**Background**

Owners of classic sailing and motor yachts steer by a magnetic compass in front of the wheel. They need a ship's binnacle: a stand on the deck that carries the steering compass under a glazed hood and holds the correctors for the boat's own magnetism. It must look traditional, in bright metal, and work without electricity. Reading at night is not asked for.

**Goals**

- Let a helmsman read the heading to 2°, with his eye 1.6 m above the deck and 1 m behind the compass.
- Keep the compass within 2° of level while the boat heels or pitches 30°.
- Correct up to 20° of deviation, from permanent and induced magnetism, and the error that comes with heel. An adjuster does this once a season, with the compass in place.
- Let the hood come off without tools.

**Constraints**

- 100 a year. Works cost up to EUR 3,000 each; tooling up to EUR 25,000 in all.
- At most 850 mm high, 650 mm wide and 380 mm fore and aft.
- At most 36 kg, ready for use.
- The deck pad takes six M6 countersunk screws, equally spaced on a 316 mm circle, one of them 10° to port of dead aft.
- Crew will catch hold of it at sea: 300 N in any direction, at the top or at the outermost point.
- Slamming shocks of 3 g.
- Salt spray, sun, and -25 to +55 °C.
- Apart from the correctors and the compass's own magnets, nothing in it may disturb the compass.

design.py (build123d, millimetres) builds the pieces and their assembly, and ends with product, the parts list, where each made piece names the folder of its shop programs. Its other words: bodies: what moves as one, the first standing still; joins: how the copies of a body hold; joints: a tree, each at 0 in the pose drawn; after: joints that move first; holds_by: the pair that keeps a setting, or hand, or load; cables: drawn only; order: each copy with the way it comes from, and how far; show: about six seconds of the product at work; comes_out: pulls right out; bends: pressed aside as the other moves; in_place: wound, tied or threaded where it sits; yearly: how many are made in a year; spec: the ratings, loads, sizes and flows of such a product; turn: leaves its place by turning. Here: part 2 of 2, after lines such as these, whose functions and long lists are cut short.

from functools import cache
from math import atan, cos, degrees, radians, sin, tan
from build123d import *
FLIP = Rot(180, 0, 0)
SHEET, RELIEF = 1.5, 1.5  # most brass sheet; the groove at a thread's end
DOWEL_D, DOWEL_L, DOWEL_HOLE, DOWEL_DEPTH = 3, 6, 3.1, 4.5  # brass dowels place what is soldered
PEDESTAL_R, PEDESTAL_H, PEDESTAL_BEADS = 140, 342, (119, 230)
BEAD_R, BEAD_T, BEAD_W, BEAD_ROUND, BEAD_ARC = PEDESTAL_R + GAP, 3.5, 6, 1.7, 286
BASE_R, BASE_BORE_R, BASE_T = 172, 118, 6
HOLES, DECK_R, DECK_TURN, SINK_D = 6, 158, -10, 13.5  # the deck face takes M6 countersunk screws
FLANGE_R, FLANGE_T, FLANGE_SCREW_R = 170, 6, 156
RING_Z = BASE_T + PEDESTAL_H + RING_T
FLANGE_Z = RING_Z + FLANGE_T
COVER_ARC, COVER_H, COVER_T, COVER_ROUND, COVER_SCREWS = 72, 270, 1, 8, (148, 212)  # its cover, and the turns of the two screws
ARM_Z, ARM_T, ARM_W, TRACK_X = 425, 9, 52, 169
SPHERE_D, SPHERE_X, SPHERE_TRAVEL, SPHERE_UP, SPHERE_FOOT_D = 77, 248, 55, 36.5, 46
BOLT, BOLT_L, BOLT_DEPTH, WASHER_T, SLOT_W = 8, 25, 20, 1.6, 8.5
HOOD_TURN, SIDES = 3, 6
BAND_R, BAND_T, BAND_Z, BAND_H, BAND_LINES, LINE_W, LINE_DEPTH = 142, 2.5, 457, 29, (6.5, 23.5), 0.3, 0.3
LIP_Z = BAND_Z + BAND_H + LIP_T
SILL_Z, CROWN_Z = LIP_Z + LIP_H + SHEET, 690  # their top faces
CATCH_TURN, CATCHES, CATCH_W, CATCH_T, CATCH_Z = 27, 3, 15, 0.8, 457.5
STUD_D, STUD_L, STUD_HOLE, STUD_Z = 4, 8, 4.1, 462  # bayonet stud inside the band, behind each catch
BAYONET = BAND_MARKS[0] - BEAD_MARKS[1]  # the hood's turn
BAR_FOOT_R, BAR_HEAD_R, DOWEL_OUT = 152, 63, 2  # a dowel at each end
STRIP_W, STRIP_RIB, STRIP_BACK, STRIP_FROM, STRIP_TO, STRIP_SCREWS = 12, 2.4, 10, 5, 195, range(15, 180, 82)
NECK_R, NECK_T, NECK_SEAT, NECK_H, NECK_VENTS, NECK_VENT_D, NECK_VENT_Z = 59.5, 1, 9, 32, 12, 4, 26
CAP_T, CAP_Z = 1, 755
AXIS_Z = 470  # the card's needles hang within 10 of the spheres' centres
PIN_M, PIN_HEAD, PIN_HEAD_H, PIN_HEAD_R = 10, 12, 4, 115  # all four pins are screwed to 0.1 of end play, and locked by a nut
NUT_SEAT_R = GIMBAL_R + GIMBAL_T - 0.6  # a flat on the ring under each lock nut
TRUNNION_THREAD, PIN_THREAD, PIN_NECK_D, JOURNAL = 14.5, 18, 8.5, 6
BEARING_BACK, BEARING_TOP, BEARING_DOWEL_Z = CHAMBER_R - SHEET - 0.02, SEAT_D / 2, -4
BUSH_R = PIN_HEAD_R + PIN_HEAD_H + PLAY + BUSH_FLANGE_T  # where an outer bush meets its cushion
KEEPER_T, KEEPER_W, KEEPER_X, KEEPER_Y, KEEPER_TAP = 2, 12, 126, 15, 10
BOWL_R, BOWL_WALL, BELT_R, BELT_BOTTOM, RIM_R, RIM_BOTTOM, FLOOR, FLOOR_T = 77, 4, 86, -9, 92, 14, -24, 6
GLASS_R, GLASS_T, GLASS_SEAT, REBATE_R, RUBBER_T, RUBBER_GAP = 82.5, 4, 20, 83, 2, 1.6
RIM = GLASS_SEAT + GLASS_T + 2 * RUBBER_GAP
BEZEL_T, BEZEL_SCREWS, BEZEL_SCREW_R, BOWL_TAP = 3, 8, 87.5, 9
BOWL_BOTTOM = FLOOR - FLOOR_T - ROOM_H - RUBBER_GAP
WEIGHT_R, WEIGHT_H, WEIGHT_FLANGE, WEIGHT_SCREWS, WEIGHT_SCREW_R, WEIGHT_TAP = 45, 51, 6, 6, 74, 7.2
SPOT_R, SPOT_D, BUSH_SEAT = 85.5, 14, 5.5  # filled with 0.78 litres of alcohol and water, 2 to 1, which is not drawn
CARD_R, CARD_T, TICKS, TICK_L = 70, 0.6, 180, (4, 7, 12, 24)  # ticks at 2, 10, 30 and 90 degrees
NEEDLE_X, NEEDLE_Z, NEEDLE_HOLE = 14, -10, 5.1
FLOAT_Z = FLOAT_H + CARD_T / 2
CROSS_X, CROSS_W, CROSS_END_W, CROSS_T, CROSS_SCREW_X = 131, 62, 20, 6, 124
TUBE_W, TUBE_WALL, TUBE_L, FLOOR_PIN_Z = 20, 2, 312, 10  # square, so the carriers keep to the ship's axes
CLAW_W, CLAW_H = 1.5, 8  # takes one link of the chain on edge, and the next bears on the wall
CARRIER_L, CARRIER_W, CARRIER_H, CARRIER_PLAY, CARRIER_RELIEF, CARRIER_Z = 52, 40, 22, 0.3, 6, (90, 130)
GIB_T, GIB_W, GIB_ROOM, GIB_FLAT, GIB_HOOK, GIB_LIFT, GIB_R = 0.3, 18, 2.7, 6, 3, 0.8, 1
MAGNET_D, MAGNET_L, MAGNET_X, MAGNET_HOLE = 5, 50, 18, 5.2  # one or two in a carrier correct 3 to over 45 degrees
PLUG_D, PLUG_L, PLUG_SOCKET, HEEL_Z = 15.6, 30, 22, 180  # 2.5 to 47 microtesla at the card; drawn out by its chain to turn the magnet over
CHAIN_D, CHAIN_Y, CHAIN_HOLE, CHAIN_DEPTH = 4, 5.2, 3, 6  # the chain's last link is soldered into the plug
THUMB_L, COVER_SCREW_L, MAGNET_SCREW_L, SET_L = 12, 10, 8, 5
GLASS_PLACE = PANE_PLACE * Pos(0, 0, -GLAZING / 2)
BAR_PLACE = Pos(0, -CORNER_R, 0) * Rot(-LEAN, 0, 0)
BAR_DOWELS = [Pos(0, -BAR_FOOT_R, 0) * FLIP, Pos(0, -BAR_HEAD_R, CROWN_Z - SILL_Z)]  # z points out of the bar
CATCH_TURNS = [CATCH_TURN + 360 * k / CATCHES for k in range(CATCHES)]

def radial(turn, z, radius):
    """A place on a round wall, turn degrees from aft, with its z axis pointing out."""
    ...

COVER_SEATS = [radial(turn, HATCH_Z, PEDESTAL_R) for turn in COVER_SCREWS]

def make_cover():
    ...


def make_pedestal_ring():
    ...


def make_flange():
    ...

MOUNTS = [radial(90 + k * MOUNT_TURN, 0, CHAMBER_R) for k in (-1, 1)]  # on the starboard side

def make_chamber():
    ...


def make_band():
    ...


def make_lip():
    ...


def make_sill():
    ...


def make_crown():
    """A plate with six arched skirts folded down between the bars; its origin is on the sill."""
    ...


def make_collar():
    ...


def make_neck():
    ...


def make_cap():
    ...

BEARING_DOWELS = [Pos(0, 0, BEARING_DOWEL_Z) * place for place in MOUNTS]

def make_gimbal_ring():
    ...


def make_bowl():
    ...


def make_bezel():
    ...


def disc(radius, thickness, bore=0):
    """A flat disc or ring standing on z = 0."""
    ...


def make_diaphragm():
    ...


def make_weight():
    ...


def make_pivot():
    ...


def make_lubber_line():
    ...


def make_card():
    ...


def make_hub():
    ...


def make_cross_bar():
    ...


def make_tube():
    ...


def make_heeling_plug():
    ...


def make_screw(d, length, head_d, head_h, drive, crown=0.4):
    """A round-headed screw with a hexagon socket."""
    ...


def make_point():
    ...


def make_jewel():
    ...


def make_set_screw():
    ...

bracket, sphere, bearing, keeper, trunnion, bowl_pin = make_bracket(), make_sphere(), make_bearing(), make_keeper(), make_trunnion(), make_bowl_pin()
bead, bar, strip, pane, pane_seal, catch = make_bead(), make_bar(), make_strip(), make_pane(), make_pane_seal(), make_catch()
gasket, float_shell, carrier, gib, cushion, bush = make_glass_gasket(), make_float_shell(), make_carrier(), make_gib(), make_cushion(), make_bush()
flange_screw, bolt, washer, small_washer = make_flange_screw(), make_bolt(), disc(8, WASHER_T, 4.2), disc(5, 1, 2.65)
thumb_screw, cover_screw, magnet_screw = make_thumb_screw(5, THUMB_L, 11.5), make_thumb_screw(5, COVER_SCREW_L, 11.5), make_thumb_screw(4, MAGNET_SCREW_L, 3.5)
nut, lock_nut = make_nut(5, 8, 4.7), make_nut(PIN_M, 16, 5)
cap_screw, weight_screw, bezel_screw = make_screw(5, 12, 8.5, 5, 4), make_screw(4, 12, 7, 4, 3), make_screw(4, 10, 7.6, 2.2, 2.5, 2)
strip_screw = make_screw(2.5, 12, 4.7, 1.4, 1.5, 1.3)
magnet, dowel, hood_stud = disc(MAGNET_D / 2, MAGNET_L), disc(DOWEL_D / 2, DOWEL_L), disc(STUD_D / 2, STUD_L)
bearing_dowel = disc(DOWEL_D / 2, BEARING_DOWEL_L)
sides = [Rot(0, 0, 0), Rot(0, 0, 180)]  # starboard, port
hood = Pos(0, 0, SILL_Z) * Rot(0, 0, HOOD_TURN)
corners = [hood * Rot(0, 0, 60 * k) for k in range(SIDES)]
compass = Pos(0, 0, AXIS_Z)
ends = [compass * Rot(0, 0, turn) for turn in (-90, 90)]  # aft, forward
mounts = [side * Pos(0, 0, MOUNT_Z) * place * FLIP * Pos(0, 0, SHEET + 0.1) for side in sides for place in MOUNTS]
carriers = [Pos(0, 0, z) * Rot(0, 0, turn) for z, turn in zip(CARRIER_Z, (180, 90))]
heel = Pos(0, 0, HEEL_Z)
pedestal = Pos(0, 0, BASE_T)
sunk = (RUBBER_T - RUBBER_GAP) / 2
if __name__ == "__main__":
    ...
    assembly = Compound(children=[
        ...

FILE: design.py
        *[pedestal * Pos(0, 0, z) * Rot(0, 0, -90 - BEAD_ARC / 2) * bead for z in PEDESTAL_BEADS],  # Bead
        pedestal * make_cover(),  # Cover-1
        *[pedestal * seat * Pos(0, 0, -SHEET - 0.05) * FLIP * nut for seat in COVER_SEATS],  # Cover nut
        *[pedestal * seat * Pos(0, 0, COVER_T) * cover_screw for seat in COVER_SEATS],  # Cover screw
        Pos(0, 0, RING_Z) * FLIP * make_pedestal_ring(),  # Pedestal ring-1

        Pos(0, 0, RING_Z) * make_flange(),  # Flange-1
        *[Pos(0, 0, FLANGE_Z) * place * flange_screw for place in PolarLocations(FLANGE_SCREW_R, HOLES, 30)],  # Flange screw
        Pos(0, 0, RING_Z) * make_chamber(),  # Chamber-1
        *[side * Pos(0, 0, ARM_Z) * bracket for side in sides],  # Bracket
        *[place * small_washer for place in mounts],  # Bracket washer
        *[place * Pos(0, 0, 1) * cap_screw for place in mounts],  # Bracket screw
        *[side * Pos(SPHERE_X, 0, ARM_Z) * sphere for side in sides],  # Sphere
        *[side * Pos(SPHERE_X, 0, ARM_Z - ARM_T - WASHER_T) * washer for side in sides],  # Washer
        *[side * Pos(SPHERE_X, 0, ARM_Z - ARM_T - WASHER_T) * FLIP * bolt for side in sides],  # Sphere bolt
        *[end * bearing for end in ends],  # Gimbal bearing
        *[end * place * FLIP * bearing_dowel for end in ends for place in BEARING_DOWELS],  # Bearing dowel
        *[end * radial(90, 0, BUSH_R) * cushion for end in ends],  # Cushion
        *[end * radial(90, 0, BUSH_R) * FLIP * bush for end in ends],  # Trunnion bush
        *[end * Pos(KEEPER_X, 0, BEARING_TOP) * keeper for end in ends],  # Keeper
        *[end * Pos(KEEPER_X, y, BEARING_TOP + KEEPER_T) * bezel_screw for end in ends for y in (-KEEPER_Y, KEEPER_Y)],  # Keeper screw
        Pos(0, 0, BAND_Z) * make_band(),  # Band-1
        *[radial(turn, STUD_Z, BAND_R - STUD_L) * hood_stud for turn in CATCH_TURNS],  # Hood stud
        Pos(0, 0, LIP_Z) * make_lip(),  # Lip-1
        hood * make_sill(),  # Sill-1
        *[Rot(0, 0, turn - 90) * Pos(BAND_R, 0, CATCH_Z) * catch for turn in CATCH_TURNS],  # Catch
        *[corner * BAR_PLACE * bar for corner in corners],  # Glazing bar
        *[corner * place * Pos(0, 0, DOWEL_OUT - DOWEL_L) * dowel for place in BAR_DOWELS for corner in corners],  # Bar dowel
        *[corner * BAR_PLACE * strip for corner in corners],  # Glazing strip
        *[corner * BAR_PLACE * Pos(0, STRIP_BACK, z) * Rot(-90, 0, 0) * strip_screw for corner in corners for z in STRIP_SCREWS],  # Strip screw
        *[corner * Rot(0, 0, 30) * GLASS_PLACE * pane for corner in corners],  # Pane
        *[corner * Rot(0, 0, 30) * GLASS_PLACE * pane_seal for corner in corners],  # Pane seal
        hood * Rot(0, 0, 30) * make_crown(),  # Crown-1
        Pos(0, 0, CROWN_Z) * Rot(0, 0, HOOD_TURN) * make_collar(),  # Collar-1
        Pos(0, 0, CROWN_Z + NECK_SEAT) * make_neck(),  # Neck-1
        Pos(0, 0, CAP_Z) * FLIP * make_cap(),  # Cap-1
        compass * make_gimbal_ring(),  # Gimbal ring-1
        *[compass * radial(turn, 0, PIN_HEAD_R) * trunnion for turn in (0, 180)],  # Trunnion
        *[compass * radial(turn, 0, PIN_HEAD_R) * bowl_pin for turn in (90, -90)],  # Bowl pin
        *[compass * radial(turn, 0, NUT_SEAT_R) * lock_nut for turn in (0, 180, 90, -90)],  # Lock nut
        compass * make_bowl(),  # Bowl-1
        *[compass * radial(turn, 0, SPOT_R) * bush for turn in (90, -90)],  # Bowl bush
        *[compass * Pos(0, 0, z - sunk) * gasket for z in (GLASS_SEAT, RIM - RUBBER_GAP)],  # Glass gasket
        compass * Pos(0, 0, GLASS_SEAT + RUBBER_GAP) * disc(GLASS_R, GLASS_T),  # Compass glass-1
        compass * Pos(0, 0, RIM) * make_bezel(),  # Bezel-1
        *[compass * Pos(0, 0, RIM + BEZEL_T) * place * bezel_screw for place in PolarLocations(BEZEL_SCREW_R, BEZEL_SCREWS, 180 / BEZEL_SCREWS)],  # Bezel screw
        compass * Pos(0, 0, BOWL_BOTTOM - sunk) * make_diaphragm(),  # Diaphragm-1
        compass * Pos(0, 0, BOWL_BOTTOM) * make_weight(),  # Weight-1
        *[compass * Pos(0, 0, BOWL_BOTTOM - WEIGHT_FLANGE) * place * FLIP * weight_screw for place in PolarLocations(WEIGHT_SCREW_R, WEIGHT_SCREWS)],  # Weight screw
        compass * radial(0, 0, SPOT_R) * disc(6, 1, 4.1),  # Filler ring-1
        compass * radial(0, 0, SPOT_R + 1) * make_screw(8, 8, 12, 3, 4),  # Filler plug-1
        compass * Pos(0, 0, FLOOR) * make_pivot(),  # Pivot-1
        compass * make_point(),  # Pivot point-1
        compass * radial(180, 0, SPOT_R) * make_lubber_line(),  # Lubber line-1
        compass * Pos(0, 0, -CARD_T / 2) * make_card(),  # Card-1
        *[compass * Pos(x, MAGNET_L / 2, NEEDLE_Z - CARD_T / 2) * Rot(90, 0, 0) * magnet for x in (-NEEDLE_X, NEEDLE_X)],  # Card magnet
        *[compass * way * Pos(0, 0, -FLOAT_Z) * float_shell for way in (Rot(0, 0, 0), FLIP)],  # Float shell
        compass * make_hub(),  # Hub-1
        compass * make_jewel(),  # Jewel-1
        Pos(0, 0, BASE_T) * make_cross_bar(),  # Cross bar-1
        *[side * Pos(CROSS_SCREW_X, 0, BASE_T + CROSS_T) * small_washer for side in sides],  # Cross bar washer
        *[side * Pos(CROSS_SCREW_X, 0, BASE_T + CROSS_T + 1) * cap_screw for side in sides],  # Cross bar screw
        Pos(0, 0, BASE_T) * Rot(0, 0, 180) * make_tube(),  # Corrector tube-1
        radial(90, BASE_T + FLOOR_PIN_Z, -TUBE_W / 2) * disc(STUD_D / 2, TUBE_W),  # Floor pin-1
        *[place * carrier for place in carriers],  # Carrier
        *[place * Rot(0, 0, -90) * Pos(TUBE_W / 2 + GIB_T, 0, 0) * gib for place in carriers],  # Gib
        *[place * radial(0, 0, TUBE_W / 2 + GIB_T + THUMB_L) * thumb_screw for place in carriers],  # Thumb screw
        *[place * Pos(x, MAGNET_L / 2, 0) * Rot(90, 0, 0) * magnet for place in carriers for x in (-MAGNET_X, MAGNET_X)],  # Corrector magnet
        *[place * radial(turn, 0, MAGNET_X + MAGNET_D / 2 + MAGNET_SCREW_L) * magnet_screw for place in carriers for turn in (-90, 90)],  # Magnet screw
        heel * make_heeling_plug(),  # Heeling plug-1
        heel * Pos(0, 0, -PLUG_SOCKET) * magnet,  # Heeling magnet-1

        heel * radial(0, -PLUG_SOCKET / 2, MAGNET_D / 2 + SET_L) * make_set_screw(),  # Set screw-1
    ])


def copies(name, count):
    return [f"{name}-{k + 1}" for k in range(count)]


def made(name, material, finish="polished brass", **more):
    return {name: {"folder": name.lower().replace(" ", "_"), "material": material, "finish": finish, **more}}


def hardware(name, bought, **more):
    return {name: {"bought": bought, "material": "brass", "finish": "brass", **more}}


def male(d, pitch, length):
    return [{"male": True, "d": d, "pitch": pitch, "from": [0, 0, 0], "to": [0, 0, -length]}]


def way(place, direction):
    """A direction of a place, in the product."""
    return list(Vector(direction).transform(Plane(place).reverse_transform, is_direction=True))


def put(names, direction, travel=40):
    return {"put": [names] if isinstance(names, str) else names, "from": direction, "travel": travel}


WROUGHT, CAST, BAR, BRONZE = "brass C260", "brass CC754S", "brass C360", "phosphor bronze"
BUSH = {"bought": "flanged plain bush 6 x 8 x 6, flange 12, plastic", "material": "filled pa6 with solid lubricant", "finish": "dark grey plastic", "grams": 0.28}
MAGNET = {"bought": "alnico rod magnet 5 x 50", "material": "alnico", "finish": "red paint", "grams": 7}
X, Y, Z, UNDER = [1, 0, 0], [0, 1, 0], [0, 0, 1], [0, 0, -1]
OUT, ENDS = [X, [-1, 0, 0]], [[0, -1, 0], Y]
CENTRE, ALL_ROUND = [0, 0, AXIS_Z], [-180, 180]
INTO_BAR = [way(Rot(0, 0, HOOD_TURN + 60 * k), Y) for k in range(SIDES)]
INTO_PANE = [way(Rot(0, 0, HOOD_TURN + 60 * k + 30), Y) for k in range(SIDES)]
HOOD = ["Band-1", "Lip-1", "Sill-1", "Crown-1", "Collar-1", "Neck-1", "Cap-1", *copies("Catch", CATCHES), *copies("Hood stud", CATCHES),
        *copies("Bar dowel", 2 * SIDES), *copies("Strip screw", len(STRIP_SCREWS) * SIDES),
        *[copy for name in ("Glazing bar", "Glazing strip", "Pane", "Pane seal") for copy in copies(name, SIDES)]]
BOWL = ["Bowl-1", "Compass glass-1", "Bezel-1", "Diaphragm-1", "Weight-1", "Filler ring-1", "Filler plug-1", "Pivot-1", "Pivot point-1", "Lubber line-1",
        *copies("Bowl bush", 2), *copies("Glass gasket", 2), *copies("Bezel screw", BEZEL_SCREWS), *copies("Weight screw", WEIGHT_SCREWS)]
TUBE_TOP, STACK = BASE_T + TUBE_L, CARRIER_H + GIB_LIFT + GIB_T  # from carrier to carrier when they meet
LOW_CARRIER = [z - CARRIER_Z[0] for z in (BASE_T + CROSS_T + STACK - CARRIER_H / 2, TUBE_TOP + STACK - CARRIER_H / 2)]
HIGH_CARRIER = [z - CARRIER_Z[1] for z in (CARRIER_Z[0] + STACK, TUBE_TOP + 2 * STACK - CARRIER_H / 2)]
CLAW = [0, CHAIN_Y, TUBE_TOP - CLAW_H]
HEEL = [HEEL_Z - z for z in (CLAW[2] - CLAW_H, BASE_T + FLOOR_PIN_Z + STUD_D / 2 + PLUG_L)]

product = {
    "name": "Brass skylight binnacle",
    "yearly": 100,
    "pieces": {
        **made("Base ring", CAST), **made("Pedestal", WROUGHT), **made("Bead", WROUGHT), **made("Cover", WROUGHT), **made("Pedestal ring", CAST),
        **made("Flange", WROUGHT), **made("Chamber", WROUGHT), **made("Bracket", CAST), **made("Sphere", "cast iron", "black paint"),
        **made("Band", WROUGHT), **made("Lip", WROUGHT), **made("Sill", WROUGHT), **made("Catch", BRONZE, flexible=True),
        **made("Glazing bar", BAR), **made("Glazing strip", BAR), **made("Pane seal", "rubber EPDM", "grey rubber"),
        **made("Crown", WROUGHT), **made("Collar", BAR), **made("Neck", WROUGHT), **made("Cap", WROUGHT),
        **made("Gimbal bearing", BAR, "brass"), **made("Keeper", WROUGHT, "brass"), **made("Gimbal ring", BRONZE, "bronze"),
        **made("Trunnion", BRONZE, "bronze", threads=male(PIN_M, 1, TRUNNION_THREAD)), **made("Bowl pin", BRONZE, "bronze", threads=male(PIN_M, 1, PIN_THREAD)),
        **made("Cushion", "rubber EPDM", "black rubber"), **made("Gib", BRONZE, "bronze", flexible=True),
        **made("Bowl", CAST, "brass"), **made("Bezel", WROUGHT), **made("Weight", CAST, "brass"),
        **made("Glass gasket", "rubber EPDM", "black rubber"), **made("Diaphragm", "rubber EPDM", "black rubber"),
        **made("Pivot", BAR, "brass", threads=male(5, 0.8, FLOOR_T)), **made("Lubber line", BAR, "blackened brass"),
        **made("Card", "nickel silver", "nickel silver"), **made("Float shell", WROUGHT, "brass"), **made("Hub", BAR, "brass"),
        **made("Cross bar", WROUGHT, "brass"), **made("Corrector tube", WROUGHT, "brass"), **made("Carrier", BAR, "brass"), **made("Heeling plug", BAR, "brass"),
        "Pane": {"bought": "float glass 3 mm, cut to size, edges ground", "material": "glass", "finish": "clear"},
        "Compass glass": {"bought": "glass disc 165 x 4, edge ground", "material": "glass", "finish": "clear"},
        "Pivot point": {"bought": "iridium-tipped pivot point 1.5 x 8, tip radius 0.15", "material": "nickel silver, iridium tip", "finish": "nickel", "grams": 0.11},
        "Jewel": {"bought": "sapphire cup jewel 5 x 5, cup radius 0.3", "material": "sapphire", "finish": "clear", "grams": 0.2},
        "Card magnet": MAGNET, "Corrector magnet": MAGNET, "Heeling magnet": MAGNET, "Trunnion bush": BUSH, "Bowl bush": BUSH,
        "Filler ring": {"bought": "flat sealing ring DIN 7603 8 x 12 x 1, copper, for M8", "material": "copper, annealed", "finish": "copper", "grams": 0.54},
        **hardware("Filler plug", "screw plug DIN908 M8x1, brass, hexagon socket 4", threads=male(8, 1, 8)),
        **hardware("Thumb screw", "knurled thumb screw M5 x 12, with collar, head 20 x 11.5", threads=male(5, 0.8, THUMB_L)),
        **hardware("Cover screw", "knurled thumb screw M5 x 10, with collar, head 20 x 11.5", threads=male(5, 0.8, COVER_SCREW_L)),
        **hardware("Magnet screw", "knurled thumb screw M4 x 8, low, head 16 x 3.5", threads=male(4, 0.7, MAGNET_SCREW_L)),
        **hardware("Flange screw", "ISO10642 M6x12"), **hardware("Sphere bolt", "ISO4017 M8x25"), **hardware("Washer", "ISO7089 M8"),
        **hardware("Bracket screw", "ISO4762 M5x12"), **hardware("Cross bar screw", "ISO4762 M5x12"), **hardware("Weight screw", "ISO4762 M4x12"),
        **hardware("Keeper screw", "ISO7380 M4x10"), **hardware("Bezel screw", "ISO7380 M4x10"), **hardware("Strip screw", "ISO7380 M2.5x12"),
        **hardware("Set screw", "ISO4026 M4x5"), **hardware("Cover nut", "ISO4032 M5"), **hardware("Lock nut", "ISO4035 M10x1"),
        **hardware("Cross bar washer", "ISO7089 M5"), **hardware("Bracket washer", "ISO7089 M5"),
        **hardware("Bar dowel", "ISO2338 3x6"), **hardware("Bearing dowel", "ISO2338 3x8"), **hardware("Hood stud", "ISO2338 4x8"), **hardware("Floor pin", "ISO2338 4x20"),
    },
    "bodies": {
        "stand": ["Base ring-1"],
        "hood": HOOD,
        "starboard sphere": ["Sphere-1", "Washer-1", "Sphere bolt-1"],
        "port sphere": ["Sphere-2", "Washer-2", "Sphere bolt-2"],
        "gimbal": ["Gimbal ring-1", *copies("Trunnion", 2), *copies("Bowl pin", 2), *copies("Lock nut", 4)],
        "bowl": BOWL,
        "card": ["Card-1", "Hub-1", "Jewel-1", *copies("Card magnet", 2), *copies("Float shell", 2)],
        "low carrier": ["Carrier-1", "Gib-1", "Thumb screw-1", "Corrector magnet-1", "Corrector magnet-2", "Magnet screw-1", "Magnet screw-2"],
        "high carrier": ["Carrier-2", "Gib-2", "Thumb screw-2", "Corrector magnet-3", "Corrector magnet-4", "Magnet screw-3", "Magnet screw-4"],
        "heeling corrector": ["Heeling plug-1", "Heeling magnet-1", "Set screw-1"],
    },
    "joins": [
        *[[a, b, "solder"] for a, b in [  # silver brazed by torch, before any soft solder near it
            ("Corrector tube-1", "Cross bar-1"), ("Floor pin-1", "Corrector tube-1"), *[(pin, "Band-1") for pin in copies("Hood stud", CATCHES)],
            *[(f"Bar dowel-{k + 1}", f"Glazing bar-{k % SIDES + 1}") for k in range(2 * SIDES)],
            *[(bar, "Collar-1") for bar in copies("Glazing bar", SIDES)], ("Crown-1", "Collar-1")]],
        *[[a, b, "solder"] for a, b in [  # soft solder; the hood's rings are centred on a mandrel
            ("Pedestal-1", "Base ring-1"), ("Pedestal-1", "Pedestal ring-1"), ("Chamber-1", "Flange-1"), *[(part, "Pedestal-1") for part in copies("Bead", 2) + copies("Cover nut", 2)],
            *[(part, "Chamber-1") for part in copies("Gimbal bearing", 2)],
            ("Lip-1", "Band-1"), ("Sill-1", "Lip-1"), ("Neck-1", "Collar-1"), ("Cap-1", "Neck-1"),
            *[(catch, "Band-1") for catch in copies("Catch", CATCHES)], *[(bar, "Sill-1") for bar in copies("Glazing bar", SIDES)],
            ("Lubber line-1", "Bowl-1"), ("Pivot point-1", "Pivot-1"), *[(needle, "Card-1") for needle in copies("Card magnet", 2)],
            *[(shell, other) for shell in copies("Float shell", 2) for other in ("Card-1", "Hub-1")]]],
        *[[f"Bowl bush-{k}", "Bowl-1", "press"] for k in (1, 2)], *[[f"Trunnion bush-{k}", f"Cushion-{k}", "press"] for k in (1, 2)],
        *[[f"Bearing dowel-{k + 1}", f"Gimbal bearing-{k // 2 + 1}", "press"] for k in range(4)],
        ["Jewel-1", "Hub-1", "glue"],  # epoxy
    ],
    "joints": [
        # The hood is turned against the catches' drag until its studs stand in the mouths of the chamber's slots, and lifted off by hand
        {"name": "hood", "type": "turn-slide", "on": "stand", "moves": "hood", "at": [0, 0, BAND_Z], "axis": Z, "range": {"slide": [0, 120], "turn": [-BAYONET, 0]},
         "after": {"hood.turn": -BAYONET}, "comes_out": True, "holds_by": "hand"},
        # Spheres and carriers slide once their screw is slackened; that part of a turn has no joint
        *[{"name": f"{side} sphere", "type": "slide", "on": "stand", "moves": f"{side} sphere", "at": [OUT[k][0] * SPHERE_X, 0, ARM_Z], "axis": OUT[k],
           "range": [-SPHERE_TRAVEL, 0], "holds_by": [f"Washer-{k + 1}", f"Bracket-{k + 1}"]} for k, side in enumerate(("starboard", "port"))],
        {"name": "roll", "type": "hinge", "on": "stand", "moves": "gimbal", "at": CENTRE, "axis": Y, "holds_by": "load"},
        {"name": "pitch", "type": "hinge", "on": "gimbal", "moves": "bowl", "at": CENTRE, "axis": X, "holds_by": "load"},
        {"name": "card", "type": "ball", "on": "bowl", "moves": "card", "at": CENTRE, "axis": Z,
         "range": {"tilt": [-10, 10], "lean": [-10, 10], "turn": ALL_ROUND}, "holds_by": "load"},
        {"name": "low carrier", "type": "slide", "on": "stand", "moves": "low carrier", "at": [0, 0, CARRIER_Z[0]], "axis": Z,
         "range": LOW_CARRIER, "after": {"high carrier": HIGH_CARRIER[1]}, "comes_out": True, "holds_by": ["Gib-1", "Corrector tube-1"]},
        # The high carrier's range ends on the low one as it is set here, and grows when that moves
        {"name": "high carrier", "type": "slide", "on": "stand", "moves": "high carrier", "at": [0, 0, CARRIER_Z[1]], "axis": Z,
         "range": HIGH_CARRIER, "comes_out": True, "holds_by": ["Gib-2", "Corrector tube-1"]},
        {"name": "heeling", "type": "cord", "on": "stand", "moves": "heeling corrector", "at": CLAW, "axis": UNDER, "range": HEEL},
    ],
    "bends": [[catch, "Chamber-1"] for catch in copies("Catch", CATCHES)],
    # Brass link chain of 1.2 wire and 6 pitch, 400 long, with a ring at its tail; any link drops into the tube's claw
    "cables": [{"d": CHAIN_D, "finish": "brass", "through": [
        ["stand", [0, TUBE_W / 2 + CHAIN_D, TUBE_TOP - 150], Z], ["stand", [0, TUBE_W / 2 + CHAIN_D, CLAW[2]], Z], ["stand", CLAW, UNDER],
        ["heeling corrector", [0, CHAIN_Y, HEEL_Z], UNDER]]}],
    "order": [
        {"put": ["Base ring-1"]}, put("Pedestal-1", Z), put(copies("Bead", 2), Z, PEDESTAL_H), put("Pedestal ring-1", Z),
        *[put(f"Cover nut-{k + 1}", way(radial(turn, 0, 0), UNDER)) for k, turn in enumerate(COVER_SCREWS)],
        {"group": "correctors", "steps": [
            {"put": ["Corrector tube-1"]}, put("Floor pin-1", X), put("Cross bar-1", UNDER),
            *[step for k, (front, side) in enumerate(((Y, X), (X, ENDS[0]))) for step in (
                {"group": f"carrier {k + 1}", "steps": [
                    {"put": [f"Carrier-{k + 1}"]}, {"put": [f"Gib-{k + 1}"], "path": [[-8 * v for v in front], [0, 0, 40]]},
                    put([f"Corrector magnet-{2 * k + 1}", f"Corrector magnet-{2 * k + 2}"], front, MAGNET_L),
                    put(f"Magnet screw-{2 * k + 1}", side), put(f"Magnet screw-{2 * k + 2}", [-v for v in side])]},
                put(f"@carrier {k + 1}", Z, TUBE_L), put(f"Thumb screw-{k + 1}", front))],
            {"group": "heeling", "steps": [{"put": ["Heeling plug-1"]}, put("Heeling magnet-1", Z), put("Set screw-1", ENDS[0])]},
            put("@heeling", Z, 180)]},
        put("@correctors", Z, 380), put(copies("Cross bar washer", 2), Z, 380), put(copies("Cross bar screw", 2), Z, 380),
        {"group": "chamber", "steps": [
            {"put": ["Flange-1"]}, put("Chamber-1", Z), *[put(f"Gimbal bearing-{k + 1}", ENDS[1 - k]) for k in (0, 1)],
            *[put(f"Bearing dowel-{k + 1}", way(Rot(0, 0, 180 * (k // 2) - 90) * MOUNTS[k % 2], Z)) for k in range(4)]]},
        put("@chamber", Z), put(copies("Flange screw", HOLES), Z, 15), *[put(f"Bracket-{k + 1}", OUT[k]) for k in (0, 1)],
        *[put(f"Bracket {part}-{k + 1}", way(Rot(0, 0, 180 * (k // 2)) * MOUNTS[k % 2], UNDER)) for part in ("washer", "screw") for k in range(4)],
        {"group": "compass", "steps": [
            {"put": ["Bowl-1"]}, put("Lubber line-1", Y), *[put(f"Bowl bush-{k + 1}", OUT[k]) for k in (0, 1)],
            {"group": "pivot", "steps": [{"put": ["Pivot-1"]}, put("Pivot point-1", Z)]}, put("@pivot", Z, 60),
            put("Diaphragm-1", UNDER), put("Weight-1", UNDER), put(copies("Weight screw", WEIGHT_SCREWS), UNDER),
            {"group": "card", "steps": [
                {"put": ["Card-1"]}, put(copies("Card magnet", 2), Y, 100),  # magnetised in a coil once the float is shut, north ends to the arrow
                put("Float shell-1", UNDER), put("Float shell-2", Z), put("Hub-1", UNDER), put("Jewel-1", UNDER)]},
            put("@card", Z, 60), put("Glass gasket-1", Z), put("Compass glass-1", Z), put("Glass gasket-2", Z), put("Bezel-1", Z),
            put(copies("Bezel screw", BEZEL_SCREWS), Z), put("Filler ring-1", ENDS[0]), put("Filler plug-1", ENDS[0]),  # the filling before the plug is no step
            put("Gimbal ring-1", Z, 60),
            *[step for k, (pin, out) in enumerate(zip(copies("Trunnion", 2) + copies("Bowl pin", 2), ENDS + OUT)) for step in (put(f"Lock nut-{k + 1}", out), put(pin, out))],
            *[put(f"{part}-{k + 1}", ENDS[k]) for part in ("Trunnion bush", "Cushion") for k in (0, 1)]]},
        # The compass is lowered with its trunnions screwed 2 in, and they are set once it hangs
        put("@compass", Z, 120), put(copies("Keeper", 2), Z), put(copies("Keeper screw", 4), Z),
        put(copies("Sphere", 2), Z), put(copies("Washer", 2), UNDER), put(copies("Sphere bolt", 2), UNDER),
        {"group": "hood", "steps": [
            {"put": ["Band-1"]}, *[put(f"{part}-{k + 1}", way(radial(turn, 0, 0), Z)) for part in ("Hood stud", "Catch") for k, turn in enumerate(CATCH_TURNS)],
            put("Lip-1", Z), put("Sill-1", Z),
            *[step for k in range(SIDES) for step in (
                {"group": f"bar {k + 1}", "steps": [{"put": [f"Glazing bar-{k + 1}"]}, put(f"Bar dowel-{k + 1}", UNDER), put(f"Bar dowel-{SIDES + k + 1}", Z)]},
                put(f"@bar {k + 1}", Z))],
            put("Collar-1", Z), put("Crown-1", UNDER, 240), put("Neck-1", Z), put("Cap-1", Z),
            *[step for k in range(SIDES) for step in (
                {"group": f"pane {k + 1}", "steps": [{"put": [f"Pane-{k + 1}"]}, {"put": [f"Pane seal-{k + 1}"], "in_place": "opened"}]},  # stretched on
                {"put": [f"@pane {k + 1}"], "path": [[30 * v for v in INTO_PANE[k]], [0, 0, -240]]})],
            *[step for k in range(SIDES) for step in (
                {"put": [f"Glazing strip-{k + 1}"], "path": [[25 * v for v in INTO_BAR[k]], [0, 0, -240]]},
                put([f"Strip screw-{len(STRIP_SCREWS) * k + n + 1}" for n in range(len(STRIP_SCREWS))], way(Rot(0, 0, HOOD_TURN + 60 * k) * BAR_PLACE, Y), 15))]]},
        {**put("@hood", Z, 60), "turn": {"at": [0, 0, BAND_Z], "axis": Z, "angle": -BAYONET}},
        put("Cover-1", Y), *[put(f"Cover screw-{k + 1}", way(radial(turn, 0, 0), Z)) for k, turn in enumerate(COVER_SCREWS)],
    ],
    "show": [
        {"move": {"hood.turn": -BAYONET}, "seconds": 0.4},
        {"move": {"hood.slide": 120}, "seconds": 0.8},
        {"move": {"card.turn": 90, "roll": 30, "pitch": 12}, "seconds": 1.1},
        {"move": {"card.turn": -90, "roll": -30, "pitch": -12}, "seconds": 1.4},
        {"move": {"card.turn": 0, "roll": 0, "pitch": 0}, "seconds": 0.9},
        {"move": {"hood.slide": 0}, "seconds": 0.7},
        {"move": {"hood.turn": 0}, "seconds": 0.4},
        {"move": {"starboard sphere": -40, "port sphere": -40}, "seconds": 0.8},
    ],
    "spec": {"size": [559, None, 762], "grams": 29500},
}
